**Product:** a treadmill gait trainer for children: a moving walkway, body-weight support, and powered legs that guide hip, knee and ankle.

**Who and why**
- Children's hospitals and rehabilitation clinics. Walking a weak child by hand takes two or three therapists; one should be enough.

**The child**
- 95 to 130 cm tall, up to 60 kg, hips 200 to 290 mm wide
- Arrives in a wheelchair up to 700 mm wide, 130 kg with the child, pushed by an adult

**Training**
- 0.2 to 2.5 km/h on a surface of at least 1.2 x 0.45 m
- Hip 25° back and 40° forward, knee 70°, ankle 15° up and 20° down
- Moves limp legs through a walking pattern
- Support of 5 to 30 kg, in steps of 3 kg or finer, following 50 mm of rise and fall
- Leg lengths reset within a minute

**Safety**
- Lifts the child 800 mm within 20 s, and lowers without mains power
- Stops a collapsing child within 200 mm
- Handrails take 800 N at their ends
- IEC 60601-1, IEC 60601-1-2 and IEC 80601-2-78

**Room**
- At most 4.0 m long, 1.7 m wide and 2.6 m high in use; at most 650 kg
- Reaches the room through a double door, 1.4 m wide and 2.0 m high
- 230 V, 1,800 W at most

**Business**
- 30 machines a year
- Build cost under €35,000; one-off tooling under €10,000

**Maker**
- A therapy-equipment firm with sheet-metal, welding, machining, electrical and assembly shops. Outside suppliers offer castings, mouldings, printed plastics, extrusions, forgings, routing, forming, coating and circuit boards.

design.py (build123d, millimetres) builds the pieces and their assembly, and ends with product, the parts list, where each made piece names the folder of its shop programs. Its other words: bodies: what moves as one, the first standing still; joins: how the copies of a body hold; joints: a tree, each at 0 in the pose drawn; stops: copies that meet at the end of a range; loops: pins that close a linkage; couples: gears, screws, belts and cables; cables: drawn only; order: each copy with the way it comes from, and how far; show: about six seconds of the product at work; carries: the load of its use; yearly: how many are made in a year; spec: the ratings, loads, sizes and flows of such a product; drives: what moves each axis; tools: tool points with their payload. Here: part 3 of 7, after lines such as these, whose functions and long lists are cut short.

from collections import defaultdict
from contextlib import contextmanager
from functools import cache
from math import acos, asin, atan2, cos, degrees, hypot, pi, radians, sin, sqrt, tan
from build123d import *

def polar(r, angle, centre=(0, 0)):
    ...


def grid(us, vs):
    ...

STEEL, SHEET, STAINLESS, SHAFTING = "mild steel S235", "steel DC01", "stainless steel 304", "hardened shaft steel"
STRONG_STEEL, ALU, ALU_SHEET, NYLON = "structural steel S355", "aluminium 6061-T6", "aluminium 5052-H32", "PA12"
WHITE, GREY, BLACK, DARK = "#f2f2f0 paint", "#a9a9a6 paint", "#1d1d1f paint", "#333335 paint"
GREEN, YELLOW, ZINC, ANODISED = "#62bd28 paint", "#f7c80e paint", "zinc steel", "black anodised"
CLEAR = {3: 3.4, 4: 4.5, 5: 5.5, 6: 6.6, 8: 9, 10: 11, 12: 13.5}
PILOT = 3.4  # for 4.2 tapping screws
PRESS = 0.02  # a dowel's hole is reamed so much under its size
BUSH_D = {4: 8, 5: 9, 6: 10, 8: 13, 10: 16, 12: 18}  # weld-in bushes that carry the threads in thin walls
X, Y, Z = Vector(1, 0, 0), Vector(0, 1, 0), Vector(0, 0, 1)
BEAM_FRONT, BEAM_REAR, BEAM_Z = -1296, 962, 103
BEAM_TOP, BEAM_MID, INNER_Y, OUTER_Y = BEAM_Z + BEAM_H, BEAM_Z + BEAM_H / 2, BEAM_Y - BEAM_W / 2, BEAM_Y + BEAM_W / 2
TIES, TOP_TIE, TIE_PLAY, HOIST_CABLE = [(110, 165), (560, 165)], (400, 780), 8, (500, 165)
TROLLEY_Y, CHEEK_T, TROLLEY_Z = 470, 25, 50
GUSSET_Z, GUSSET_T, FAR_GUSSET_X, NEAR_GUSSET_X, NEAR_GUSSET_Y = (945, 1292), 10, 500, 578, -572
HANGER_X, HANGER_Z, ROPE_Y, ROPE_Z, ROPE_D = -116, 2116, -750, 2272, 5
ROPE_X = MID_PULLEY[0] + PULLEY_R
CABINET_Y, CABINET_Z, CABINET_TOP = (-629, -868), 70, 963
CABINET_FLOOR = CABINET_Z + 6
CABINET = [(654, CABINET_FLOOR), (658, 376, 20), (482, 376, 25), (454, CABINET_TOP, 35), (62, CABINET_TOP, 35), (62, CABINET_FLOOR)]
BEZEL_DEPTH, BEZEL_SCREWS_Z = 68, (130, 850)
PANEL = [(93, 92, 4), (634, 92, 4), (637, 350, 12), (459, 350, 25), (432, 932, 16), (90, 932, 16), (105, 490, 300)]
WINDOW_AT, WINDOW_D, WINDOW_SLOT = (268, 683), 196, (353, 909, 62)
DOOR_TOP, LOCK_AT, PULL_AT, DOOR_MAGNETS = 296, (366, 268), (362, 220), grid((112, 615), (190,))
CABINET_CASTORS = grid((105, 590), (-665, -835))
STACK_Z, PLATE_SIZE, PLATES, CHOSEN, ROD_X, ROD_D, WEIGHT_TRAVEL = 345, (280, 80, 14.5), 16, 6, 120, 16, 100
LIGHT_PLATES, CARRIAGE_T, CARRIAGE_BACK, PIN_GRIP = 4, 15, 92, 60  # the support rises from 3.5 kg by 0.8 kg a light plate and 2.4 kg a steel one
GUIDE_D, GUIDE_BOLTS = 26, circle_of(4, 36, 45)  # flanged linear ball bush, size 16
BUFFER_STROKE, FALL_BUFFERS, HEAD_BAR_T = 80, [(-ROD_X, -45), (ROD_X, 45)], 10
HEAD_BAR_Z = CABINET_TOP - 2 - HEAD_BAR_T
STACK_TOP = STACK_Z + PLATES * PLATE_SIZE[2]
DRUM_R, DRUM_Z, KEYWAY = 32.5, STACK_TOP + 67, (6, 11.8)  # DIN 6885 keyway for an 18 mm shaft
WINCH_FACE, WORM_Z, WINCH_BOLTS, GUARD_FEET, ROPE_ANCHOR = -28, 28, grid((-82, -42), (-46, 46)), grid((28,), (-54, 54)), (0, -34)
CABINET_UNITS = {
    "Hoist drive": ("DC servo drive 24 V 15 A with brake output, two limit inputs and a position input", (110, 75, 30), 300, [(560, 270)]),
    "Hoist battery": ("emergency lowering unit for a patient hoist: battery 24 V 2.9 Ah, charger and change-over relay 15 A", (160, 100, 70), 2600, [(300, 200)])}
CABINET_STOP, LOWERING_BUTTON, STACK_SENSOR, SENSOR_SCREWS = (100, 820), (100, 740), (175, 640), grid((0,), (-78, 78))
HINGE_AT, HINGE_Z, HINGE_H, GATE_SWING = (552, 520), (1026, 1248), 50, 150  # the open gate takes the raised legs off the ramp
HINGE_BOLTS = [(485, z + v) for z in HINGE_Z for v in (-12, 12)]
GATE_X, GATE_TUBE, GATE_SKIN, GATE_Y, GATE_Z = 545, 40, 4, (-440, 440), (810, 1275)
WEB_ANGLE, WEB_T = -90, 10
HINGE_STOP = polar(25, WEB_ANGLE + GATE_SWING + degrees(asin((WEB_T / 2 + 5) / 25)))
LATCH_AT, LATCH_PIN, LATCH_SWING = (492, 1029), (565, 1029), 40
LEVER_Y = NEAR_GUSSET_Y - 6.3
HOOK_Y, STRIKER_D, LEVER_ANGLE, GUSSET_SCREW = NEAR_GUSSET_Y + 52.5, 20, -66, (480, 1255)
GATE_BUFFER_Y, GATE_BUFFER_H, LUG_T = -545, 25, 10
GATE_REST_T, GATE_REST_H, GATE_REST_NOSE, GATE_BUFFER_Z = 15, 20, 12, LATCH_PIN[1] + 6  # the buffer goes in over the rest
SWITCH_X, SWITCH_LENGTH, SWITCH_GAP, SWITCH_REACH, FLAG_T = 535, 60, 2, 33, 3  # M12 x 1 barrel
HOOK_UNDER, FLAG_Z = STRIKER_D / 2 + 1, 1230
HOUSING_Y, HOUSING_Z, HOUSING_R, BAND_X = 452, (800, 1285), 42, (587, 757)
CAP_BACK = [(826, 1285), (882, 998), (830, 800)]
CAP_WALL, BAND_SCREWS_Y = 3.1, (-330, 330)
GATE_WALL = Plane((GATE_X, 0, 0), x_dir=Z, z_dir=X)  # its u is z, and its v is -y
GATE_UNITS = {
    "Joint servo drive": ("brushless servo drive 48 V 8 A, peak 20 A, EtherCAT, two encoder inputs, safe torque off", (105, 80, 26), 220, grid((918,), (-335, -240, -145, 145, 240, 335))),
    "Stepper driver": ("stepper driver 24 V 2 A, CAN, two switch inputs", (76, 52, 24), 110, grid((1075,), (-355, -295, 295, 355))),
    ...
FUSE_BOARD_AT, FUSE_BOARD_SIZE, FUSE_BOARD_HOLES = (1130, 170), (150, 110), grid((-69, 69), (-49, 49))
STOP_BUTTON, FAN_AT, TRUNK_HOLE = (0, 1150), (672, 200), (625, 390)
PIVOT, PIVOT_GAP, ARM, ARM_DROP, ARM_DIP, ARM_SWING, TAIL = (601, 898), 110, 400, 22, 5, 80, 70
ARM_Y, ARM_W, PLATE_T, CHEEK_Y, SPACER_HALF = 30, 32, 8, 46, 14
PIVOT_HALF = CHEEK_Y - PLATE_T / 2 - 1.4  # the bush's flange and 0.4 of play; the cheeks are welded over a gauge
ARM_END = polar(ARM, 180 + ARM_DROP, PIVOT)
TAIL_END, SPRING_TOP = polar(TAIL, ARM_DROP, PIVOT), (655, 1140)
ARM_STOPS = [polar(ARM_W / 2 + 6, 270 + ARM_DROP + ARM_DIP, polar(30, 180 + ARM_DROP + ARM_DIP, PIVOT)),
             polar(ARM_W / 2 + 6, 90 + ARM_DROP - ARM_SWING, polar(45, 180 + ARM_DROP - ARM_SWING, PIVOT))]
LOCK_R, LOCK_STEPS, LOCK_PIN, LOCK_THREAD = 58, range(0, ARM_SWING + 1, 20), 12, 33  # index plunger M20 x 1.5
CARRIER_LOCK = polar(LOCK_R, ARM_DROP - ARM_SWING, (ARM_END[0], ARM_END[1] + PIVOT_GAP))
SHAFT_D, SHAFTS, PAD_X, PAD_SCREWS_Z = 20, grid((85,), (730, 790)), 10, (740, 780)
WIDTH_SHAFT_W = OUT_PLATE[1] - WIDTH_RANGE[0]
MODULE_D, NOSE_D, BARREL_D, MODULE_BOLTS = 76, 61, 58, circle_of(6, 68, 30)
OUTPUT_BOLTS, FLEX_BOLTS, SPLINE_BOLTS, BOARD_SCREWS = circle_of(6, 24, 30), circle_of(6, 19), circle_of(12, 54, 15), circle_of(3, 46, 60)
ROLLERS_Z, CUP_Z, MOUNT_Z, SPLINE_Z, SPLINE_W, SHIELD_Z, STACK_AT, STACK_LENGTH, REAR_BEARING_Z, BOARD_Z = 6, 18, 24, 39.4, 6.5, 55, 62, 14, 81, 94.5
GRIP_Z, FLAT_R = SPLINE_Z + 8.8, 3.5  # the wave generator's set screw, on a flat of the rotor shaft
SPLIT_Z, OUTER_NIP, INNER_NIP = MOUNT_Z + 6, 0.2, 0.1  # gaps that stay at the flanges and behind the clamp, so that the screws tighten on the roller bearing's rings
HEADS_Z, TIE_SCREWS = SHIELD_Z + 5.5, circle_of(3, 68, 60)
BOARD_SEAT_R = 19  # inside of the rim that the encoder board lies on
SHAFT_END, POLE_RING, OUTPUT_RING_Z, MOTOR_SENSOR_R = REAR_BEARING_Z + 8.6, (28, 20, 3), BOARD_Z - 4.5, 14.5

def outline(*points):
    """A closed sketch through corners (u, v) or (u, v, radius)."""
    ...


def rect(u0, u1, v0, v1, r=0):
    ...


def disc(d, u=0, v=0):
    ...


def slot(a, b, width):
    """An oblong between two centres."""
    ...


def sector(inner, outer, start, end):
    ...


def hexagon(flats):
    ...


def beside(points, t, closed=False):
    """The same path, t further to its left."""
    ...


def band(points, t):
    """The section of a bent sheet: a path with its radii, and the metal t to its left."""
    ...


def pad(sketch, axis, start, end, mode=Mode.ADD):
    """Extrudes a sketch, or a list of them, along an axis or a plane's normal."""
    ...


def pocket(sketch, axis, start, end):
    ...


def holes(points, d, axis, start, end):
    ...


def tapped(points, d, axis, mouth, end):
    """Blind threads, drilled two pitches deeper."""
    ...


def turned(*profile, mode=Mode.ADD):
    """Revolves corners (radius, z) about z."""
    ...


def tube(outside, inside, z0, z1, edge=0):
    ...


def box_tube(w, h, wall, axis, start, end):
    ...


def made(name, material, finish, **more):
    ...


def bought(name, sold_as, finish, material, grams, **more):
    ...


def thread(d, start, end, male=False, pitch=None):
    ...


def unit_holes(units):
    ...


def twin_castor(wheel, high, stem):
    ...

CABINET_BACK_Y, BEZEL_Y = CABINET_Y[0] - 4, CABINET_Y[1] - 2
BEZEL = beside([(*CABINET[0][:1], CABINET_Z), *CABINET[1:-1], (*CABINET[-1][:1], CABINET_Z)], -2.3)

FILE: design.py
@made("Cabinet floor", STEEL, WHITE)
def make_cabinet_floor():
    with BuildPart() as part:
        pad(rect(CABINET[-1][0], CABINET[0][0] - 0.5, CABINET_Y[1], CABINET_Y[0]), "z", CABINET_Z, CABINET_FLOOR)
        holes(CABINET_CASTORS, CLEAR[10], "z", CABINET_Z, CABINET_FLOOR)
        holes(grid((ROPE_X - ROD_X, ROPE_X + ROD_X), (ROPE_Y,)), CLEAR[8], "z", CABINET_Z, CABINET_FLOOR)
    return part.part


@made("Cabinet shell", SHEET, WHITE)
def make_cabinet_shell():
    with BuildPart() as part:
        pad(band(CABINET, 2), "y", *CABINET_Y)
        holes([(ROPE_X, ROPE_Y)], 50, "z", CABINET_TOP - 2, CABINET_TOP)
        holes(grid((ROPE_X - ROD_X, ROPE_X + ROD_X), (ROPE_Y,)), CLEAR[8], "z", CABINET_TOP - 2, CABINET_TOP)
        holes(grid((CABINET_Y[1] + 30,), BEZEL_SCREWS_Z), PILOT, "x", CABINET[-1][0], CABINET[-1][0] + 2)
        holes(grid((560,), (CABINET_Y[1] + 30,)), PILOT, "z", CABINET[1][1] - 2, CABINET[1][1])
    return part.part


@made("Cabinet back", STEEL, WHITE)
def make_cabinet_back():
    inside = beside(CABINET, 2)
    with BuildPart() as part:
        pad(outline((inside[0][0], CABINET_FLOOR), *inside[1:]), "y", CABINET_Y[0], CABINET_BACK_Y)
        pocket([slot((x, z - TIE_PLAY), (x, z + TIE_PLAY), CLEAR[10]) for x, z in (*TIES, TOP_TIE)], "y", CABINET_Y[0], CABINET_BACK_Y)
        sensor = [(STACK_SENSOR[0] + u, STACK_SENSOR[1] + v) for u, v in SENSOR_SCREWS]
        for spots, d in (([HOIST_CABLE], 30), ([CABINET_STOP, LOWERING_BUTTON], 22.3), (unit_holes(CABINET_UNITS) + sensor, 4)):
            holes(spots, d, "y", CABINET_Y[0], CABINET_BACK_Y)
    return part.part


@made("Bezel band", SHEET, YELLOW)
def make_bezel_band():
    step_z = CABINET[1][1]
    with BuildPart() as part:
        pad(band(BEZEL, 2), "y", CABINET_Y[1], CABINET_Y[0])
        pocket(rect(0, 520, step_z + 40, 1000), "y", CABINET_Y[1] + BEZEL_DEPTH, CABINET_Y[0])
        pocket(rect(0, 100, 0, step_z + 40), "y", CABINET_Y[1] + BEZEL_DEPTH, CABINET_Y[0])
        holes(grid((CABINET_Y[1] + 30,), BEZEL_SCREWS_Z), 4.5, "x", CABINET[-1][0] - 3, CABINET[-1][0])
        holes(grid((560,), (CABINET_Y[1] + 30,)), 4.5, "z", step_z, step_z + 3)
    return part.part


@made("Bezel face", SHEET, YELLOW)
def make_bezel_face():
    with BuildPart() as part:
        pad(outline(*BEZEL), "y", CABINET_Y[1], BEZEL_Y)
        pocket(outline(*PANEL), "y", CABINET_Y[1], BEZEL_Y)
    return part.part


@made("Cabinet panel", SHEET, WHITE)
def make_cabinet_panel():
    (x, z), (low, high, wide) = WINDOW_AT, WINDOW_SLOT
    through = ("y", CABINET_Y[1], CABINET_Y[1] + 1.5)
    with BuildPart() as part:
        pad(outline(*beside(PANEL, -12, closed=True)), *through)
        holes([WINDOW_AT], WINDOW_D, *through)
        pocket(rect(x - wide / 2, x + wide / 2, low, high, 12), *through)
        pocket(rect(125, 602, 108, DOOR_TOP - 12, 8), *through)
        holes(DOOR_MAGNETS, 10.1, *through)
    return part.part


@made("Window pane", "acrylic", "#303234 plastic")
def make_window_pane():
    """Smoked; it shuts the window before the winch, and the slot below it stays open for the selector pin."""
    (x, z), (_, high, wide) = WINDOW_AT, WINDOW_SLOT
    through = ("y", CABINET_Y[1] + 1.5, CABINET_Y[1] + 5.5)
    with BuildPart() as part:
        pad([disc(WINDOW_D + 24, x, z), rect(x - wide / 2 - 12, x + wide / 2 + 12, z, high + 12, 12)], *through)
        pocket(rect(x - WINDOW_D, x + WINDOW_D, 0, STACK_TOP + CARRIAGE_T), *through)
    return part.part


@made("Cabinet door", SHEET, WHITE)
def make_cabinet_door():
    through = ("y", CABINET_Y[1], BEZEL_Y)
    with BuildPart() as part:
        pad(outline((95, 94, 4), (632, 94, 4), (634, DOOR_TOP, 3), (101, DOOR_TOP, 3)), *through)
        holes([LOCK_AT], 16.2, *through)
        pocket(rect(PULL_AT[0] - 45, PULL_AT[0] + 45, PULL_AT[1] - 17, PULL_AT[1] + 17, 2), *through)
    return part.part


@bought("Door pull", "flush pull 100 x 44, snap-in", "#d9d9d6 plastic", "ABS", 20)
def make_door_pull():
    with BuildPart() as part:
        pad(rect(-50, 50, -22, 22, 4), "z", 0, 3)
        pad(rect(-44.9, 44.9, -16.9, 16.9, 2), "z", -20, 0)
        pad(outline((-45.4, -2), (45.4, -2), (44.9, -8), (-44.9, -8)), "y", -5, 5)
        pocket(rect(-42, 42, -14, 12, 2), "z", -18, 3)
    return part.part


CAM_LOCK = "cam lock 16 mm with nut and tongue"


@bought("Door lock", CAM_LOCK, "chrome", "zinc", 35, threads=[thread(16, (0, 0, -2), (0, 0, -14), male=True, pitch=1)])
def make_door_lock():
    with BuildPart() as part:
        turned((0, -14), (8, -14), (8, 0), (13, 0), (11, 5), (0, 5))
        pocket(rect(-0.8, 0.8, -5, 5), "z", 0, 5)
    return part.part


@bought("Door lock tongue", CAM_LOCK, ZINC, "steel", 7, threads=[thread(16, (0, 0, -2), (0, 0, -6), pitch=1)])
def make_door_lock_tongue():
    with BuildPart() as part:
        pad(hexagon(20), "z", -6, -2)
        pad(rect(-7, 7, 0, 28, 3), "z", -6, -3.5)
        holes([(0, 0)], 16, "z", -6, -2)
    return part.part


@bought("Cabinet castor", "apparatus castor with two 56 mm wheels, stud M10, 50 kg", "black plastic", "PA6", 150, threads=[thread(10, (0, 0, 0), (0, 0, 15), male=True)])
def make_cabinet_castor():
    return twin_castor(56, CABINET_Z, 10)


@made("Tie spacer", ALU, ANODISED)
def make_tie_spacer():
    with BuildPart() as part:
        tube(25, 11, 0, BEAM_Z - TROLLEY_Z - 4, 0.5)
    return part.part


@made("Tie boss", STEEL, WHITE)
def make_tie_boss():
    length = -CABINET_Y[0] - OUTER_Y
    with BuildPart() as part:
        pad(disc(25), "z", 0, length)
        tapped([(0, 0)], 10, "z", length, length - 20)
    return part.part


@bought("Stack sensor", "magnetic position sensor, 140 mm range, 0 to 10 V", "black plastic", "PA6", 70)
def make_stack_sensor():
    with BuildPart() as part:
        pad(rect(-8, 8, -70, 70, 2), "z", 0, 18)
        pad(rect(-8, 8, -85, 85, 3), "z", 0, 2)
        holes(SENSOR_SCREWS, CLEAR[4], "z", 0, 2)
    return part.part


@made("Guide rod", SHAFTING, "steel")
def make_guide_rod():
    length = HEAD_BAR_Z - CABINET_FLOOR
    with BuildPart() as part:
        pad(disc(ROD_D), "z", 0, length)
        tapped([(0, 0)], 8, "z", 0, 16)
        tapped([(0, 0)], 8, "z", length, length - 16)
    return part.part


@made("Stack stand", STEEL, BLACK)
def make_stack_stand():
    with BuildPart() as part:
        tube(25, 17, 0, STACK_Z - CABINET_FLOOR - 15)
    return part.part


@bought("Stack cushion", "rubber ring 45 x 16.5 x 15 for weight stacks", "black rubber", "rubber", 25)
def make_stack_cushion():
    with BuildPart() as part:
        tube(45, ROD_D + 0.5, 0, 15, 1)
    return part.part


def stack_plate():
    """Faced to thickness, so that the stack keeps the selector bar's pitch."""
    long, wide, thick = PLATE_SIZE
    with BuildPart() as part:
        pad(rect(-long / 2, long / 2, -wide / 2, wide / 2, 8), "z", 0, thick)
        holes(grid((-ROD_X, ROD_X), (0,)), ROD_D + 2, "z", 0, thick)
        holes([(0, 0)], 22, "z", 0, thick)
        pocket(rect(-8, 8, PIN_GRIP - 0.5 - wide / 2, wide, 2), "z", 0, thick)  # the selector pin's balls lock behind this notch's floor
        holes([(0, thick / 2)], 8.1, "y", -wide / 2, wide / 2)
    return part.part


@made("Weight plate", STEEL, "blackened steel")
def make_weight_plate():
    return stack_plate()


@made("Light plate", ALU, ANODISED)
def make_light_plate():
    return stack_plate()


@made("Selector bar", STEEL, ZINC)
def make_selector_bar():
    thick, low = PLATE_SIZE[2], STACK_Z - STACK_TOP - 5
    with BuildPart() as part:
        turned((0, low), (10, low, -3), (10, CARRIAGE_T), (0, CARRIAGE_T))
        tapped([(0, 0)], 8, "z", CARRIAGE_T, CARRIAGE_T - 10)
        holes([(0, -thick * (k + 0.5)) for k in range(PLATES)], 10, "y", -10, 10)
    return part.part


STACK_PIN = "ball lock pin 8 x 60, T handle, stainless, 28 kN double shear"


@bought("Selector pin", STACK_PIN, "stainless steel", STAINLESS, 31.8)
def make_selector_pin():
    """Its two balls keep it in any plate, steel or light, until the button is pressed."""
    with BuildPart() as part:
        turned((0, -PIN_GRIP - 8), (4, -PIN_GRIP - 8, -1.2), (4, 0), (6, 0), (6, 2.5), (4, 2.5), (4, 10), (0, 10))
        with Locations(*[(x, 0, -PIN_GRIP - 1.5) for x in (-3.25, 3.25)]):
            Sphere(1.5)
    return part.part


@bought("Selector handle", STACK_PIN, "black plastic", "PA6", 8.5)
def make_selector_handle():
    with BuildPart() as part:
        pad(rect(-20, 20, -7.5, 7.5, 7.49), "z", 2.5, 17.5)
        fillet(part.edges().group_by(Axis.Z)[-1] + part.edges().group_by(Axis.Z)[0], 1.5)
        holes([(0, 0)], 8, "z", 2.5, 10)
        holes([(0, 0)], 8.3, "z", 12.3, 17.5)
    return part.part


@bought("Selector button", STACK_PIN, "black anodised", "aluminium", 0.81)
def make_selector_button():
    with BuildPart() as part:
        turned((0, 15.5), (4, 15.5), (4, 21.5, 0.6), (0, 21.5))
    return part.part


def by_rope(points):
    """Points of the winch's plan, seen from the rope: its drum points to the window, and its motor to the front."""
    return [(DRUM_R + v, -u) for u, v in points]


@made("Winch carriage", ALU, ANODISED)
def make_winch_carriage():
    back, guides = CARRIAGE_BACK, grid((-ROD_X, ROD_X), (0,))
    with BuildPart() as part:
        pad(outline((-148, -62, 10), (-100, -62, 10), (-84, -40, 15), (148, -40, 10), (148, 60, 10), (96, back, 10), (-110, back, 10), (-148, 24, 10)), "z", 0, CARRIAGE_T)
        holes(guides, GUIDE_D + 0.5, "z", 0, CARRIAGE_T)
        holes([(x + u, v) for x, _ in guides for u, v in GUIDE_BOLTS] + by_rope(GUARD_FEET), 4, "z", 0, CARRIAGE_T)
        holes([(0, 0)], 20.05, "z", 0, CARRIAGE_T)
        with Locations(*[Pos(x, y) * Rot(180, 0, 0) for x, y in by_rope(WINCH_BOLTS)]):
            CounterSinkHole(CLEAR[6] / 2, 6.75, counter_sink_angle=90)
    return part.part


@bought("Carriage guide", "long linear ball bush 16 x 26 x 68 with square flange and pilot, 940 N, 12 N m", "steel", "bearing steel", 170)
def make_carriage_guide():
    """The winch's weight stands off the rope's line; on balls, that moment costs under 1 N of friction."""
    with BuildPart() as part:
        pad(disc(GUIDE_D), "z", -6, 62)
        pad(rect(-17.5, 17.5, -17.5, 17.5, 3), "z", 0, 6)
        holes([(0, 0)], ROD_D + 0.04, "z", -6, 62)
        holes(GUIDE_BOLTS, CLEAR[4], "z", 0, 6)
    return part.part


@made("Head bar", STEEL, BLACK)
def make_head_bar():
    """Lies on the guide rods under the cabinet's top, and leads the fall buffers' force into the rods."""
    half = [(-140, -64, 10), (-100, -64, 10), (-80, -30, 15), (140, -30, 10)]
    with BuildPart() as part:
        pad(outline(*half, *[(-x, -y, r) for x, y, r in half]), "z", 0, HEAD_BAR_T)
        holes([(0, 0)], 32, "z", 0, HEAD_BAR_T)
        holes(grid((-ROD_X, ROD_X), (0,)), CLEAR[8], "z", 0, HEAD_BAR_T)
        holes(FALL_BUFFERS, 10, "z", 0, HEAD_BAR_T)
    return part.part


FALL_BUFFER = "self-compensating hydraulic shock absorber 28 x 80 stroke, 750 N, 60 J, spring return, M10 stud"
BUFFER_TIP = STACK_TOP + CARRIAGE_T + WEIGHT_TRAVEL - HEAD_BAR_Z
BUFFER_MOUTH = BUFFER_TIP + 10 + BUFFER_STROKE


@bought("Fall buffer", FALL_BUFFER, "blackened steel", "steel", 520, threads=[thread(10, (0, 0, 0), (0, 0, 9), male=True)])
def make_fall_buffer():
    """The carriage meets the pair when the child's legs give way. 60 kg on the bare carriage free 555 N x 180 mm = 100 J; the pair takes 120 J, with 1.6 kN in the rope."""
    with BuildPart() as part:
        turned((4.03, BUFFER_MOUTH), (14, BUFFER_MOUTH, -1), (14, 0, -1), (5, 0), (5, 9, -0.6), (0, 9), (0, -20), (4.03, -20))
        pocket([rect(-15, 15, 12, 15), rect(-15, 15, -15, -12)], "z", BUFFER_MOUTH, BUFFER_MOUTH + 12)  # spanner flats
    return part.part


@bought("Fall buffer rod", FALL_BUFFER, "chrome", "steel C45", 70)
def make_fall_buffer_rod():
    with BuildPart() as part:
        turned((0, BUFFER_TIP), (9, BUFFER_TIP, 2), (9, BUFFER_TIP + 10), (4, BUFFER_TIP + 10), (4, BUFFER_MOUTH + 50), (0, BUFFER_MOUTH + 50))
    return part.part


WINCH = "worm gear motor 24 V 120 W, 15 rpm, 30 N m, holds 90 N m at rest, with power-off brake, encoder and geared limit switch for both ends"
WINCH_FOOT = STACK_TOP + CARRIAGE_T - DRUM_Z


@bought("Winch case", WINCH, DARK, "aluminium", 3500, threads=[thread(6, (u, v, WINCH_FOOT), (u, v, WINCH_FOOT + 12)) for u, v in WINCH_BOLTS])
def make_winch_case():
    """Its motor lies level, so that it clears the cabinet's top at the end of the fall buffers' stroke."""
    with BuildPart() as part:
        pad(rect(-38, 38, WINCH_FOOT, WORM_Z + 32, 8), "x", WINCH_FACE - 68, WINCH_FACE)
        pad(rect(WINCH_FACE - 64, WINCH_FACE - 4, -55, 55, 5), "z", WINCH_FOOT, WINCH_FOOT + 12)
        pad(disc(62, WINCH_FACE - 34, WORM_Z), "y", -131, -30)
        pad(disc(54, WINCH_FACE - 34, WORM_Z), "y", -171, -131)
        pad(rect(38, 54, -22, 22, 3), "x", WINCH_FACE - 47, WINCH_FACE - 21)  # limit switch
        holes([(0, 0)], 18.1, "x", WINCH_FACE - 55, WINCH_FACE)
        holes(WINCH_BOLTS, 6, "z", WINCH_FOOT, WINCH_FOOT + 12)
    return part.part


@bought("Winch shaft", WINCH, "steel", "steel", 230)
def make_winch_shaft():
    with BuildPart() as part:
        pad(disc(18), "x", WINCH_FACE - 55, 36)
        pocket(rect(-9, 9, 7.5, 9), "x", 22, 36)
        pocket(slot((-17, 0), (17, 0), 6), "y", 5.5, 9)
    return part.part


@bought("Drum key", "parallel key 6 x 6 x 40, DIN 6885 form A", "steel", "steel C45", 11)
def make_drum_key():
    with BuildPart() as part:
        pad(slot((-17, 0), (17, 0), 6), "y", 5.5, 11.5)
    return part.part


@made("Rope drum", ALU, "aluminium")
def make_rope_drum():
    core = DRUM_R - ROPE_D / 2
    with BuildPart() as part:
        # 42 between the flanges, for 6.8 turns side by side
        turned((9.01, -26, -0.5), (40, -26, -1), (40, -23), (core, -23), (core, 19), (40, 19), (40, 22, -1), (20, 22), (20, 36, -1), (9.01, 36, -0.5))
        holes([(0, 28)], 8, "y", 0, 20)
        holes([ROPE_ANCHOR], 5.5, "z", 19, 22)  # the rope's swaged ferrule lies outside it, beside the hub
        pocket(rect(0, KEYWAY[1], -KEYWAY[0] / 2, KEYWAY[0] / 2), "z", -26, 36)
    return part.part


@bought("Rope ferrule", "ferrule 10 x 20, swaged on the end of the 5 mm wire rope", "aluminium", "aluminium", 6)
def make_rope_ferrule():
    """With the rope's end, which passes the drum's flange; two turns always stay on the drum."""
    with BuildPart() as part:
        turned((0, -13), (ROPE_D / 2, -13), (ROPE_D / 2, 0), (5, 0), (5, 20, -1), (0, 20))
    return part.part


@made("Drum guard", NYLON, DARK)
def make_drum_guard():
    """Its origin lies on the drum's axis; the gear case and the carriage shut its open sides."""
    foot, start, end = WINCH_FOOT, WINCH_FACE + 1, 48
    hood = lambda r: outline((-r, foot), (r, foot), (r, r, r), (-r, r, r))
    with BuildPart() as part:
        pad(hood(46), "x", start, end)
        pad([rect(u - 8, u + 8, v - 10, v + 10, 3) for u, v in GUARD_FEET], "z", foot, foot + 4)
        pocket(hood(43), "x", start, end - 3)
        pocket(rect(start, 21, -DRUM_R - 4, -DRUM_R + 4), "z", 0, 46)  # the rope
        holes([(0, -DRUM_R)], 32, "z", foot, foot + 4)
        holes(GUARD_FEET, CLEAR[4], "z", foot, foot + 4)
    return part.part


# ======== Gate
GATE_MID = GATE_X + GATE_TUBE / 2

KNUCKLE_Z = (HINGE_Z[0] + HINGE_H / 2 + 2, HINGE_Z[1] - HINGE_H / 2 - 2.3)


@made("Hinge block", STEEL, GREY)
def make_hinge_block():
    back = INNER_Y + GUSSET_T - HINGE_AT[1]
    with BuildPart() as part:
        pad(outline((-78, back, 2), (-42, back, 11), (-30, -30, 20), (32, -30, 30), (32, 34, 12), (-78, 34, 6)), "z", -HINGE_H / 2, HINGE_H / 2)
        holes([(0, 0)], 20, "z", -HINGE_H, HINGE_H)
        holes([HINGE_STOP], 10 - PRESS, "z", -HINGE_H, HINGE_H)
        holes([(0, 0)], 8, "x", 0, 32)
        tapped(grid((HINGE_BOLTS[0][0] - HINGE_AT[0],), (-12, 12)), 8, "y", back, back + 18)
    return part.part


@made("Gate rail", STEEL, GREY)
def make_gate_rail():
    with BuildPart() as part:
        box_tube(GATE_TUBE, GATE_TUBE, 3, "y", *GATE_Y)
        holes(grid((0,), BAND_SCREWS_Y), BUSH_D[5], "z", 0, GATE_TUBE)
    return part.part


def gate_post(pin):
    half = (GATE_Z[1] - GATE_Z[0]) / 2 - GATE_TUBE
    with BuildPart() as part:
        box_tube(GATE_TUBE, GATE_TUBE, 3, "z", -half, half)
        if pin:
            holes([(0, LATCH_PIN[1] - sum(GATE_Z) / 2)], STRIKER_D, "y", -GATE_TUBE, GATE_TUBE)
    return part.part


@made("Hinge post", STEEL, GREY)
def make_hinge_post():
    return gate_post(False)


@made("Latch post", STEEL, GREY)
def make_latch_post():
    return gate_post(True)


@made("Striker", STRONG_STEEL, GREY)
def make_striker():
    with BuildPart() as part:
        pad(disc(STRIKER_D), "y", NEAR_GUSSET_Y + GUSSET_T + 4, GATE_Y[0] + GATE_TUBE)
    return part.part


@made("Gate skin", STEEL, GREY)
def make_gate_skin():
    u, v = FUSE_BOARD_AT
    with BuildPart() as part:
        pad(rect(GATE_Z[0] + 4, GATE_Z[1] - 4, -GATE_Y[1] + 12, -GATE_Y[0] - 4, 4), GATE_WALL, -GATE_SKIN, 0)
        pocket(rect(GATE_Z[0] + GATE_TUBE - 10, 1215, -CHEEK_Y + 4, CHEEK_Y - 4, 6), GATE_WALL, -GATE_SKIN, 0)
        holes(unit_holes(GATE_UNITS), 4, GATE_WALL, -GATE_SKIN, 0)
        holes([(u + a, v + b) for a, b in FUSE_BOARD_HOLES], 3, GATE_WALL, -GATE_SKIN, 0)
    return part.part


@made("Knuckle", STEEL, GREY)
def make_knuckle():
    with BuildPart() as part:
        tube(36, 24, *KNUCKLE_Z)
    return part.part


@made("Knuckle web", STEEL, GREY)
def make_knuckle_web():
    """Joins the knuckle to the hinge post; it lies along x from the hinge."""
    with BuildPart() as part:
        pad(rect(18, HINGE_AT[1] - GATE_Y[1], *KNUCKLE_Z), "y", -WEB_T / 2, WEB_T / 2)
    return part.part


@made("Hinge pin", SHAFTING, "steel")
def make_hinge_pin():
    """Hangs by the washer on its top."""
    low, top = HINGE_Z[0] - HINGE_H / 2, HINGE_Z[1] + HINGE_H / 2
    with BuildPart() as part:
        turned((0, low), (10, low, -1.5), (10, top), (0, top))
        tapped([(0, 0)], 8, "z", top, top - 16)
    return part.part


@made("Latch boss", STEEL, YELLOW)
def make_latch_boss():
    with BuildPart() as part:
        tube(26, 12.1, 0, 38)
    return part.part


@made("Gate stop", STRONG_STEEL, YELLOW)
def make_gate_stop():  # a lug on the latch gusset that carries the buffer
    root = NEAR_GUSSET_Y + GUSSET_T - GATE_BUFFER_Y
    with BuildPart() as part:
        pad(outline((root, -20), (16, -16, 10), (16, 16, 10), (root, 20)), "x", -LUG_T, 0)
        holes([(0, 0)], 8, "x", -LUG_T, 0)
    return part.part


@made("Gate rest", STRONG_STEEL, YELLOW)
def make_gate_rest():
    """The closing striker rides up its greased nose and lies on its top, so the shut gate is carried at both ends."""
    front, top = LATCH_PIN[0] - STRIKER_D / 2, LATCH_PIN[1] - STRIKER_D / 2
    with BuildPart() as part:
        pad(outline((front, top - GATE_REST_H), (NEAR_GUSSET_X, top - GATE_REST_H), (NEAR_GUSSET_X, top, GATE_REST_NOSE), (front, top)), "y", 0, GATE_REST_T)
    return part.part


@bought("Gate buffer", "rubber stop buffer 30 x 25, M8 x 10 stud, 55 Shore A, 120 N/mm", "black rubber", "rubber", 32, threads=[thread(8, (0, 0, 0), (0, 0, -10), male=True)])
def make_gate_buffer():
    """A swing of 0.5 m/s at the latch carries 3 J: the buffer gives 7 mm at 860 N, which is 115 MPa in the striker."""
    with BuildPart() as part:
        turned((0, -10), (4, -10, -0.6), (4, 0), (15, 0), (15, GATE_BUFFER_H, 3), (0, GATE_BUFFER_H))
    return part.part


@made("Lever stop", STRONG_STEEL, YELLOW)
def make_lever_stop():
    with BuildPart() as part:
        pad(disc(8), "y", -10, GUSSET_T)
    return part.part


@made("Latch shaft", STAINLESS, "stainless steel")
def make_latch_shaft():
    with BuildPart() as part:
        pad(disc(12), "y", LEVER_Y - 6, HOOK_Y + 4)
        holes([(0, LEVER_Y)], 4 - PRESS, "z", -6, 6)
    return part.part


@made("Latch hook", STAINLESS, "stainless steel")
def make_latch_hook():
    """Its tooth bears on the line through the pivot, so a pull on the gate can't lift it; its nose slopes at 40 degrees and ends 8 over the striker."""
    tooth = LATCH_PIN[0] - LATCH_AT[0] + STRIKER_D / 2 + 0.8
    with BuildPart() as part:
        pad(outline((-14, -14, 13), (12, -14, 12), (28, HOOK_UNDER, 8), (tooth, HOOK_UNDER, 5), (tooth, -6, 1), (tooth + 4, -6, 4), (tooth + 36, 21, 3), (tooth + 12, 32, 15), (30, 28, 30), (-14, 18, 13)), "y", -4, 4)
        holes([(0, 0)], 12.1, "y", -4, 4)
    return part.part


@made("Latch lever", ALU, WHITE)
def make_latch_lever():
    with BuildPart() as part:
        pad(outline((-15, -15, 14.9), (14, -15, 20), (30, -10, 30), (85, -10, 20), (104, 12, 8), (92, 24, 7), (78, 10, 10), (30, 10, 30), (14, 15, 20), (-15, 15, 14.9)), "z", 0, 12)
        holes([(0, 0)], 12.1, "z", 0, 12)
        holes([(0, 6)], 4, "y", -15, 15)
    return part.part


@bought("Gate switch", "inductive safety switch M12 x 1 x 60, 4 mm range on all metals, two channels, 24 V", "steel", "stainless steel 304", 35,
        threads=[thread(12, (0, 0, 0), (0, 0, -SWITCH_LENGTH), male=True, pitch=1)])
def make_gate_switch():
    """One senses the gate's flag and one the hook; they lie in series, so the gate counts as safe only when it is shut and the hook is down."""
    with BuildPart() as part:
        turned((0, -SWITCH_LENGTH), (6, -SWITCH_LENGTH, -0.6), (6, 0, -0.6), (0, 0))
    return part.part


@made("Switch lug", STEEL, YELLOW, threads=[thread(12, (0, 0, 0), (0, 0, -LUG_T), pitch=1)])
def make_switch_lug():
    root = NEAR_GUSSET_Y + GUSSET_T - HOOK_Y
    with BuildPart() as part:
        pad(outline((-14, root), (14, root), (14, 14, 8), (-14, 14, 8)), "z", -LUG_T, 0)
        holes([(0, 0)], 12, "z", -LUG_T, 0)
    return part.part


@made("Switch flag", STEEL, GREY)
def make_switch_flag():
    """Caps the top rail and lies over the upper gate switch; its edge leaves the switch's middle when the gate is 6 ajar."""
    with BuildPart() as part:
        pad(band([(HOOK_Y - 10, FLAG_Z), (GATE_Y[0], FLAG_Z, 2 * FLAG_T), (GATE_Y[0], GATE_Z[1] - 1)], FLAG_T), "x", SWITCH_X - 6, GATE_X + GATE_TUBE - 1)
    return part.part


def housing_section(inset):
    return rect(inset - HOUSING_Y, HOUSING_Y - inset, HOUSING_Z[0] + inset, HOUSING_Z[1] - inset, HOUSING_R - inset)


def housing_half(top):
    # The band round the housing is an upper and a lower tray, with a seam at mid height
    mid, z = sum(HOUSING_Z) / 2, HOUSING_Z[top]
    way = 1 if top else -1
    with BuildPart() as part:
        pad(band([(way * HOUSING_Y, mid), (way * HOUSING_Y, z, HOUSING_R), (-way * HOUSING_Y, z, HOUSING_R), (-way * HOUSING_Y, mid)], 2), "x", *BAND_X)
        pad(rect(GATE_X + 2, BAND_X[0], -400, 400), "z", z, z - 2 * way)
        holes(grid((GATE_MID,), BAND_SCREWS_Y), CLEAR[5], "z", z, z - 2 * way)
        holes(grid((BAND_X[1] - 14,), BAND_SCREWS_Y), PILOT, "z", z, z - 2 * way)
        if not top:
            holes([TRUNK_HOLE], 40, "z", z, z + 2)
            holes([FAN_AT], 76, "z", z, z + 2)
            holes([(FAN_AT[0] + u, FAN_AT[1] + v) for u, v in grid((-35.75, 35.75), (-35.75, 35.75))], 4.5, "z", z, z + 2)
            pocket([slot((620, y), (720, y), 6) for y in range(-280, -120, 16)], "z", z, z + 2)
    return part.part


@made("Upper band", ALU_SHEET, WHITE)
def make_upper_band():
    return housing_half(True)


@made("Lower band", ALU_SHEET, WHITE)
def make_lower_band():
    return housing_half(False)


@made("Band spacer", ALU, "aluminium")
def make_band_spacer():
    with BuildPart() as part:
        tube(16, CLEAR[5], 0, GATE_Z[0] - HOUSING_Z[0] - 2, 0.3)
    return part.part


@cache
def cap_form(wall, beyond=0):
    """The housing's end cap; with a wall, its inside. It laps over the band."""
    lap, end, taper = BAND_X[1] - 28, 890, 9
    start = lap - beyond
    (x0, z0), ridge, (x1, z1) = CAP_BACK
    with BuildPart() as part:
        loft([Plane.YZ.offset(x) * housing_section(inset + wall) for x, inset in ((start, -taper * beyond / (end - lap) - CAP_WALL - 1.8), (end, taper - CAP_WALL - 1.8))], ruled=True)
        back = [(x1 - (ridge[0] - x1) * 0.1, z1 - (ridge[1] - z1) * 0.1), (*ridge, 60), (x0 - (ridge[0] - x0) * 0.1, z0 - (ridge[1] - z0) * 0.1)]
        back = beside(back, wall)
        pad(outline(*back, (start - 1, back[-1][1]), (start - 1, back[0][1])), "y", -500, 500, Mode.INTERSECT)
        fillet([e for e in part.edges() if e.bounding_box().min.X > 800 and (e.length < 700 or abs(e.center().Z - ridge[1]) > 100)], 14 - wall)
    return part.part


CAP_SLOPE = Vector(CAP_BACK[0][1] - CAP_BACK[1][1], 0, CAP_BACK[1][0] - CAP_BACK[0][0]).normalized()


def on_cap(y, z):
    (x0, z0), (x1, z1), _ = CAP_BACK
    return Plane((x0 + (x1 - x0) * (z0 - z) / (z0 - z1), y, z), x_dir=Y, z_dir=CAP_SLOPE)


@made("Housing cap", "ABS", "#f7c80e plastic")
def make_housing_cap():
    with BuildPart() as part:
        add(cap_form(0))
        add(cap_form(CAP_WALL), mode=Mode.SUBTRACT)
        holes(grid((BAND_X[1] - 14,), BAND_SCREWS_Y), 4.5, "z", HOUSING_Z[0] - 9, HOUSING_Z[1] + 9)
        holes([(0, 0)], 22.3, on_cap(*STOP_BUTTON), -6, 2)
        holes(grid((-40, 40), (0,)), CLEAR[5], on_cap(-360, 1158), -6, 2)
    return part.part


@bought("Gate handle", "bow handle 80 mm, two M5", "#6d6d70 plastic", "PA6", 40, threads=[thread(5, (u, 0, 0), (u, 0, 12)) for u in (-40, 40)])
def make_gate_handle():
    with BuildPart() as part:
        pad(outline((-50, 0), (-30, 0), (-30, 22, 6), (30, 22, 6), (30, 0), (50, 0), (50, 34, 12), (-50, 34, 12)), "y", -20, 20)
        holes(grid((-40, 40), (0,)), 5, "z", 0, 12)
    return part.part


STOP_SWITCH = "mushroom stop switch XB5AS8444 for a 22 mm hole, two break contacts, 24 V"


@bought("Stop button", STOP_SWITCH, "#d8281e plastic", "PA6", 40, threads=[thread(22, (0, 0, 0), (0, 0, -14), male=True, pitch=1.5)])
def make_stop_button():
    with BuildPart() as part:
        turned((0, -14), (11, -14), (11, 0), (15, 0), (15, 10), (10, 10), (10, 18), (20, 18), (20, 32, 8), (0, 32))
    return part.part


@bought("Stop contacts", STOP_SWITCH, "black plastic", "PA6", 35, threads=[thread(22, (0, 0, 0), (0, 0, -12), pitch=1.5)])
def make_stop_contacts():
    with BuildPart() as part:
        pad(rect(-15, 15, -20, 20, 3), "z", -42, 0)
        holes([(0, 0)], 22, "z", -13, 0)
    return part.part


@bought("Lowering button", "push button for a 22 mm hole, hold to run, snap-in, 4 mm wall, 24 V", "black plastic", "PA6", 25)
def make_lowering_button():
    with BuildPart() as part:
        turned((0, -36), (11, -36), (11, -9), (11.6, -4), (11, -4), (11, 0), (14, 0), (14, 8, 1), (10, 8), (10, 11, 1), (0, 11))
    return part.part


@bought("Fan", "fan 80 x 25, 24 V 2 W, with finger guard", "black plastic", "PBT-GF30", 90, threads=[thread(4, (u, v, 0), (u, v, 10)) for u, v in grid((-35.75, 35.75), (-35.75, 35.75))])
def make_fan():
    with BuildPart() as part:
        pad(rect(-40, 40, -40, 40, 4), "z", 0, 25)
        holes([(0, 0)], 76, "z", 0, 25)
        pad(disc(34), "z", 0, 23)
        pad([Rot(0, 0, a) * rect(-39, 39, -1.5, 1.5) for a in range(0, 180, 20)], "z", 0, 2)
        holes(grid((-35.75, 35.75), (-35.75, 35.75)), 4, "z", 0, 10)
    return part.part


@made("Fuse board", "FR4", "green")
def make_fuse_board():
    long, wide = FUSE_BOARD_SIZE
    with BuildPart() as part:
        pad(rect(-long / 2, long / 2, -wide / 2, wide / 2), "z", 0, 1.6)
        holes(FUSE_BOARD_HOLES, 3.2, "z", 0, 1.6)
    return part.part


# ======== Pelvis carrier: a parallelogram balanced by two gas springs, and pinned at five heights by an index plunger


@made("Carrier cheek", STEEL, GREY)
def make_carrier_cheek():
    low, high, back = GATE_Z[0] + GATE_TUBE, GATE_Z[1] - GATE_TUBE, GATE_X + GATE_TUBE
    with BuildPart() as part:
        pad(outline((GATE_X + 2, low), (back + 25, low), (back + 42, low + 25, 15), (back + 42, 1050, 20), (back, 1110, 20), (back, high), (GATE_X + 2, high)), "y", -PLATE_T / 2, PLATE_T / 2)
        holes([PIVOT, (PIVOT[0], PIVOT[1] + PIVOT_GAP), *ARM_STOPS], 12, "y", -PLATE_T, PLATE_T)
    return part.part


@made("Spring lug", STEEL, GREY)
def make_spring_lug():
    x, z = SPRING_TOP
    back = GATE_X + GATE_TUBE
    with BuildPart() as part:
        pad(outline((back, GATE_Z[1] - 5), (back, GATE_Z[1] - GATE_TUBE - 20, 5), (x - 13, z + 15, 10), (x - 13, z - 13, 12), (x + 13, z - 13, 12), (x + 13, z + 50, 30), (back + 30, GATE_Z[1] - 5, 10)), "y", -PLATE_T / 2, PLATE_T / 2)
        holes([SPRING_TOP], 8.2, "y", -PLATE_T, PLATE_T)
    return part.part


def arm_bar(tail):
    """It lies along x from its rear pivot."""
    with BuildPart() as part:
        pad(slot((-ARM, 0), (tail, 0), ARM_W), "y", -PLATE_T / 2, PLATE_T / 2)
        holes(grid((-ARM, 0), (0,)), 20.2, "y", -PLATE_T, PLATE_T)
        if tail:
            holes([(tail, 0)], 8.2, "y", -PLATE_T, PLATE_T)
    return part.part


@made("Upper bar", STEEL, WHITE)
def make_upper_bar():
    """The quadrant at its front end takes the lock's pin."""
    end = (-ARM, 0)
    with BuildPart() as part:
        add(arm_bar(0))
        pad(Pos(*end) * sector(12, LOCK_R + 14, -ARM_SWING - 15, 0), "y", -PLATE_T / 2, PLATE_T / 2)
        fillet(part.edges().filter_by(Axis.Y).sort_by(Axis.Z)[0], 10)
        holes([polar(LOCK_R, angle - ARM_SWING, end) for angle in LOCK_STEPS], LOCK_PIN + 0.1, "y", -PLATE_T, PLATE_T)
    return part.part


@made("Lower bar", STEEL, WHITE)
def make_lower_bar():
    return arm_bar(TAIL)


@made("Pivot tube", STEEL, WHITE)
def make_pivot_tube():
    with BuildPart() as part:
        tube(20, 14, -PIVOT_HALF, PIVOT_HALF)
    return part.part


@made("Spring spacer", STEEL, ZINC)
def make_spring_spacer():
    with BuildPart() as part:
        pad(disc(14), "z", -SPACER_HALF, SPACER_HALF)
        for s in (-1, 1):
            tapped([(0, 0)], 6, "z", s * SPACER_HALF, s * (SPACER_HALF - 10))
    return part.part


GAS_SPRING = "gas spring 750 N, progression 1.1, with bleed valve, 10 mm rod, 100 mm stroke, 304 mm between eyes"  # bled on assembly until the legs float
SPRING_LENGTH = hypot(SPRING_TOP[0] - TAIL_END[0], SPRING_TOP[1] - TAIL_END[1])


@bought("Gas spring tube", GAS_SPRING, BLACK, STEEL, 148)
def make_gas_spring_tube():
    with BuildPart() as part:
        turned((5.05, 22), (0, 22), (0, 16), (11, 16, -2), (11, 172, -2), (5.05, 172))
        pad(slot((0, 0), (0, 9), 18), "y", -5.8, 5.8)
        holes([(0, 0)], 8.1, "y", -6, 6)
    return part.part


@bought("Gas spring rod", GAS_SPRING, "chrome", "steel C45", 113)
def make_gas_spring_rod():
    with BuildPart() as part:
        pad(disc(10), "z", SPRING_LENGTH - 165, SPRING_LENGTH - 12)
        pad(slot((0, SPRING_LENGTH), (0, SPRING_LENGTH - 9), 18), "y", -5.8, 5.8)
        holes([(0, SPRING_LENGTH)], 8.1, "y", -6, 6)
    return part.part


CARRIER_PLUNGER = "index plunger M20x1.5, pin 12, travel 12, with rest position"


@bought("Carrier lock", CARRIER_PLUNGER, ZINC, "steel", 66, threads=[thread(20, (0, 0, -1), (0, 0, -LOCK_THREAD), male=True, pitch=1.5)])
def make_carrier_lock():
    with BuildPart() as part:
        turned((0, -LOCK_THREAD), (10, -LOCK_THREAD, -0.9), (10, 0), (0, 0))
        pad(hexagon(22), "z", 0, 10)
        holes([(0, 0)], LOCK_PIN + 0.06, "z", -LOCK_THREAD, 10)
    return part.part


@bought("Carrier lock pin", CARRIER_PLUNGER, "black plastic", "steel pin, blackened, with a PA6 knob", 66)
def make_carrier_lock_pin():
    tip = -LOCK_THREAD - LOCK_PIN
    with BuildPart() as part:
        turned((0, tip), (LOCK_PIN / 2, tip, -1), (LOCK_PIN / 2, 10.3), (10, 10.3), (10, 22, 8), (16.5, 29, 4), (16.5, 42.3, 9), (0, 42.3))
    return part.part


@made("Pelvis plate", ALU, WHITE, threads=[thread(20, *[(CARRIER_LOCK[0], y, CARRIER_LOCK[1]) for y in (-PLATE_T / 2, PLATE_T / 2)], pitch=1.5)])
def make_pelvis_plate():
    (x, z), (u, v) = ARM_END, CARRIER_LOCK
    with BuildPart() as part:
        pad(outline((PAD_X, 725), (60, 708, 20), (120, 708, 20), (x + 18, z - 20, 16), (x + 18, z + 18, 20), (u + 22, v - 18, 15), (u + 22, v + 18, 15), (x + 18, z + PIVOT_GAP + 18, 16),
                    (x - 20, z + PIVOT_GAP + 18, 16), (150, 812, 40), (60, 812, 20), (PAD_X, 795)), "y", -PLATE_T / 2, PLATE_T / 2)
        holes([ARM_END, (x, z + PIVOT_GAP)], 12, "y", -PLATE_T, PLATE_T)
        holes([CARRIER_LOCK], 20, "y", -PLATE_T, PLATE_T)
        holes(SHAFTS, SHAFT_D + 0.04, "y", -PLATE_T, PLATE_T)
        pocket(rect(125, 195, 738, 790, 16), "y", -PLATE_T, PLATE_T)
        tapped(grid((0,), PAD_SCREWS_Z), 4, "x", PAD_X, PAD_X + 10)
    return part.part


@made("Width shaft", SHAFTING, "steel")
def make_width_shaft():
    with BuildPart() as part:
        pad(disc(SHAFT_D), "y", -WIDTH_SHAFT_W, WIDTH_SHAFT_W)
        for s in (-1, 1):
            tapped([(0, 0)], 8, "y", s * WIDTH_SHAFT_W, s * (WIDTH_SHAFT_W - 16))
    return part.part


@made("Shaft end washer", ALU, "aluminium")
def make_shaft_end_washer():
    with BuildPart() as part:
        tube(30, 8.5, 0, 3, 0.3)
    return part.part


@made("Back plate", ALU_SHEET, DARK)
def make_back_plate():
    with BuildPart() as part:
        pad(rect(-72, 72, 712, 808, 20), "x", PAD_X - 4, PAD_X)
        holes(grid((-CHEEK_Y, CHEEK_Y), PAD_SCREWS_Z), CLEAR[4], "x", PAD_X - 4, PAD_X)
    return part.part


@bought("Back pad", "upholstered back pad 144 x 96 x 65, of 10 mm layers on hook-and-loop, self-adhesive", "#2b2b2d rubber", "foam", 90)
def make_back_pad():
    """Its face lies 57 behind the hips' axis; layers are taken out for a larger child."""
    with BuildPart() as part:
        pad(rect(-72, 72, 712, 808, 20), "x", PAD_X - 69, PAD_X - 4)
        fillet(part.faces().sort_by(Axis.X)[0].edges(), 10)
        holes(grid((-CHEEK_Y, CHEEK_Y), PAD_SCREWS_Z), 10, "x", PAD_X - 8, PAD_X - 4)
    return part.part


# ======== Joint module: frameless motor, strain wave set 17, crossed roller bearing, two encoders
# The grease stays between the lip seal and the sealed front bearing; the housings' flanges are sealed with liquid gasket


@made("Output hub", "steel C45", "blackened steel")
def make_output_hub():
    end = CUP_Z - 2 - INNER_NIP
    with BuildPart() as part:
        turned((0, -3), (5.99, -3, -0.5), (5.99, 0), (17.5, 0, -0.5), (17.5, ROLLERS_Z), (15, ROLLERS_Z), (15, end, -0.4), (4.99, end), (4.99, CUP_Z + 3, -0.4), (0, CUP_Z + 3))
        tapped(OUTPUT_BOLTS, 4, "z", 0, 7)
        tapped(FLEX_BOLTS, 5, "z", end, CUP_Z - 10)
        holes([(0, 0)], 3.05, "z", 12, CUP_Z + 3)
    return part.part


@made("Bearing housing", ALU, ANODISED)
def make_bearing_housing():
    nose, top = NOSE_D / 2 - 0.01, SPLIT_Z - OUTER_NIP
    with BuildPart() as part:
        turned((21, 1, -0.4), (nose, 1, -0.5), (nose, MOUNT_Z), (MODULE_D / 2, MOUNT_Z, -0.4), (MODULE_D / 2, top), (27.5, top, -0.5), (27.5, ROLLERS_Z), (21, ROLLERS_Z))
        holes(MODULE_BOLTS, CLEAR[4], "z", MOUNT_Z, top)
        holes(TIE_SCREWS, 3, "z", MOUNT_Z, top)
    return part.part


def flange_holes(start, end):
    holes(MODULE_BOLTS, CLEAR[4], "z", start, end)
    holes(TIE_SCREWS, CLEAR[3], "z", start, end)


@made("Gear housing", ALU, ANODISED)
def make_gear_housing():
    top = SPLINE_Z + 3.5
    with BuildPart() as part:
        turned((23, CUP_Z - 2), (27.48, CUP_Z - 2, -0.5), (27.48, SPLIT_Z), (MODULE_D / 2, SPLIT_Z), (MODULE_D / 2, top), (30, top, -0.4), (30, SPLINE_Z), (23, SPLINE_Z, -0.4))
        flange_holes(SPLIT_Z, top)
        tapped(SPLINE_BOLTS, 3, "z", SPLINE_Z, SPLINE_Z - 6.5)
    return part.part


@made("Motor shield", ALU, ANODISED)
def make_motor_shield():
    low = SPLINE_Z + 3.5
    with BuildPart() as part:
        turned((30, low, -0.4), (MODULE_D / 2, low), (MODULE_D / 2, SHIELD_Z), (25, SHIELD_Z), (25, SHIELD_Z + 2, -0.4), (9.495, SHIELD_Z + 2, -0.3), (9.495, SHIELD_Z - 3), (8.4, SHIELD_Z - 3), (8.4, SHIELD_Z - 4), (30, SHIELD_Z - 4))
        flange_holes(low, SHIELD_Z)
        holes([(0, GRIP_Z)], 5, "x", 20, MODULE_D)  # reaches the wave generator's set screw and takes the grease; plugged
    return part.part


@made("Motor housing", ALU, ANODISED)
def make_motor_housing():
    seat = STACK_AT + STACK_LENGTH
    with BuildPart() as part:
        turned((25.025, SHIELD_Z, -0.4), (MODULE_D / 2, SHIELD_Z), (MODULE_D / 2, HEADS_Z, -0.4), (BARREL_D / 2, HEADS_Z), (BARREL_D / 2, BOARD_Z, -0.5), (BOARD_SEAT_R, BOARD_Z), (BOARD_SEAT_R, REAR_BEARING_Z + 6), (8.4, REAR_BEARING_Z + 6),
               (8.4, REAR_BEARING_Z + 5), (9.495, REAR_BEARING_Z + 5), (9.495, REAR_BEARING_Z, -0.3), (24, REAR_BEARING_Z), (24, seat), (25.025, seat))
        flange_holes(SHIELD_Z, HEADS_Z)
        tapped(BOARD_SCREWS, 3, "z", BOARD_Z, BOARD_Z - 6)
        holes([(0, seat + 2.5)], 4.5, "x", 22, MODULE_D)  # motor leads
    return part.part


@made("Rotor shaft", "steel C45", "blackened steel")
def make_rotor_shaft():
    hub_top = SPLINE_Z + 11.1
    with BuildPart() as part:
        turned((2.25, SPLINE_Z + 2), (3.995, SPLINE_Z + 2, -0.3), (3.995, hub_top), (5, hub_top, -0.3), (5, SHIELD_Z + 2), (6.2, SHIELD_Z + 2), (6.2, STACK_AT - 2), (14.5, STACK_AT - 2), (14.5, STACK_AT),
               (12.985, STACK_AT), (12.985, STACK_AT + STACK_LENGTH, -0.4), (6.2, STACK_AT + STACK_LENGTH), (6.2, REAR_BEARING_Z), (5, REAR_BEARING_Z), (5, SHAFT_END, -0.3), (2.25, SHAFT_END))
        pocket(rect(FLAT_R, 5, -4, 4), "z", GRIP_Z - 2, GRIP_Z + 2)
    return part.part


def flex_washer(d):
    with BuildPart() as part:
        pad(disc(d), "z", 0, 2)
        holes([(0, 0)], 10.2, "z", 0, 2)
        holes(FLEX_BOLTS, CLEAR[5], "z", 0, 2)
    return part.part


@made("Bearing clamp", STAINLESS, "stainless steel")
def make_bearing_clamp():
    return flex_washer(36)


@made("Cup washer", STAINLESS, "stainless steel")
def make_cup_washer():
    return flex_washer(30)


@made("Encoder rod", STAINLESS, "stainless steel")
def make_encoder_rod():
    """Carries the output's angle through the hollow rotor shaft to the board."""
    with BuildPart() as part:
        turned((0, 13), (1.5, 13), (1.5, OUTPUT_RING_Z), (1, OUTPUT_RING_Z), (1, BOARD_Z - 2, -0.2), (0, BOARD_Z - 2))
    return part.part


@made("Encoder hub", ALU, "aluminium")
def make_encoder_hub():
    """Sits on the rotor shaft against the rear bearing, and carries the motor's ring round the output's."""
    outside, inside, _ = POLE_RING
    with BuildPart() as part:
        turned((5.02, REAR_BEARING_Z + 5, -0.3), (6.4, REAR_BEARING_Z + 5), (6.4, SHAFT_END - 2), (outside / 2, SHAFT_END - 2), (outside / 2, SHAFT_END), (inside / 2 - 0.02, SHAFT_END),
               (inside / 2 - 0.02, SHAFT_END + 2, -0.3), (5.02, SHAFT_END + 2))
    return part.part


@made("Encoder board", "FR4", "green")
def make_encoder_board():
    with BuildPart() as part:
        pad(disc(BARREL_D - 2), "z", 0, 1.6)
        holes(BOARD_SCREWS, 3.2, "z", 0, 1.6)
    return part.part


def make_circular_spline():
    with BuildPart() as part:
        tube(59.97, 43.26, SPLINE_Z, SPLINE_Z + SPLINE_W, 0.3)
        holes(SPLINE_BOLTS, 3.5, "z", SPLINE_Z, SPLINE_Z + SPLINE_W)
    return part.part


def make_flexspline():
    top = SPLINE_Z + SPLINE_W
    with BuildPart() as part:
        turned((5, CUP_Z), (13.6, CUP_Z), (13.6, CUP_Z + 0.3), (21.2, CUP_Z + 0.3, -1.8), (21.2, SPLINE_Z - 0.5), (21.44, SPLINE_Z), (21.44, top), (20.66, top), (20.66, CUP_Z + 0.8, -1.5), (13.6, CUP_Z + 0.8),
               (13.6, CUP_Z + 3.5), (5, CUP_Z + 3.5))
        holes(FLEX_BOLTS, CLEAR[5], "z", CUP_Z, CUP_Z + 3.5)
    return part.part


def make_wave_generator():
    top = SPLINE_Z + SPLINE_W - 0.3
    with BuildPart() as part:
        turned((4, SPLINE_Z), (20.5, SPLINE_Z), (20.5, top), (18.9, top), (18.9, top - 2), (16.5, top - 2), (16.5, top), (9.4, top), (9.4, SPLINE_Z + 11.1), (4, SPLINE_Z + 11.1))
        holes([(0, GRIP_Z)], 3, "x", 0, 10)
    return part.part


for ratio, torque in ((100, 24), (50, 16)):
    REDUCER = f"strain wave component set CSF-17-{ratio}-2A, rated {torque} N m"
    bought(f"Circular spline {ratio}", REDUCER, "grey steel", "cast iron", 75)(make_circular_spline)
    bought(f"Flexspline {ratio}", REDUCER, "bright steel", "alloy steel", 30)(make_flexspline)
    bought(f"Wave generator {ratio}", REDUCER, "bright steel", "bearing steel", 45, threads=[thread(3, (4, 0, GRIP_Z), (9.4, 0, GRIP_Z))])(make_wave_generator)

FRAMELESS, CROSSED_ROLLERS = "frameless torque motor 50 x 14, bore 26, 14 poles, 48 V, 0.42 N m", "cross roller ring RB3010, 30 x 55 x 10"


@bought("Stator", FRAMELESS, "copper", "laminated silicon steel", 112)
def make_stator():
    z0, z1 = STACK_AT, STACK_AT + STACK_LENGTH
    with BuildPart() as part:
        turned((17.5, z0), (18.2, z0), (18.2, z0 - 4, 1.5), (23.2, z0 - 4, 1.5), (23.2, z0), (25, z0), (25, z1), (23.2, z1), (23.2, z1 + 4, 1.5), (18.2, z1 + 4, 1.5), (18.2, z1), (17.5, z1))
    return part.part


@bought("Rotor", FRAMELESS, "nickel", "steel ring with neodymium magnets", 49)
def make_rotor():
    with BuildPart() as part:
        tube(33.8, 26, STACK_AT, STACK_AT + STACK_LENGTH)
    return part.part


@bought("Roller bearing outer ring", CROSSED_ROLLERS, "ground steel", "bearing steel", 72)
def make_roller_bearing_outer_ring():
    with BuildPart() as part:
        tube(55, 41.6, ROLLERS_Z, ROLLERS_Z + 10, 0.3)
    return part.part


@bought("Roller bearing inner ring", CROSSED_ROLLERS, "ground steel", "bearing steel", 48)
def make_roller_bearing_inner_ring():
    with BuildPart() as part:
        tube(41.4, 30, ROLLERS_Z, ROLLERS_Z + 10, 0.3)
    return part.part


@bought("Lip seal", "shaft seal 35 x 42 x 4, NBR", "black rubber", "rubber NBR", 3)
def make_lip_seal():
    with BuildPart() as part:
        turned((21, 1), (21, 5), (20, 5), (20, 2), (18.8, 2), (18.8, 4.5), (17.5, 4.5), (17.5, 3.5), (18, 1))
    return part.part
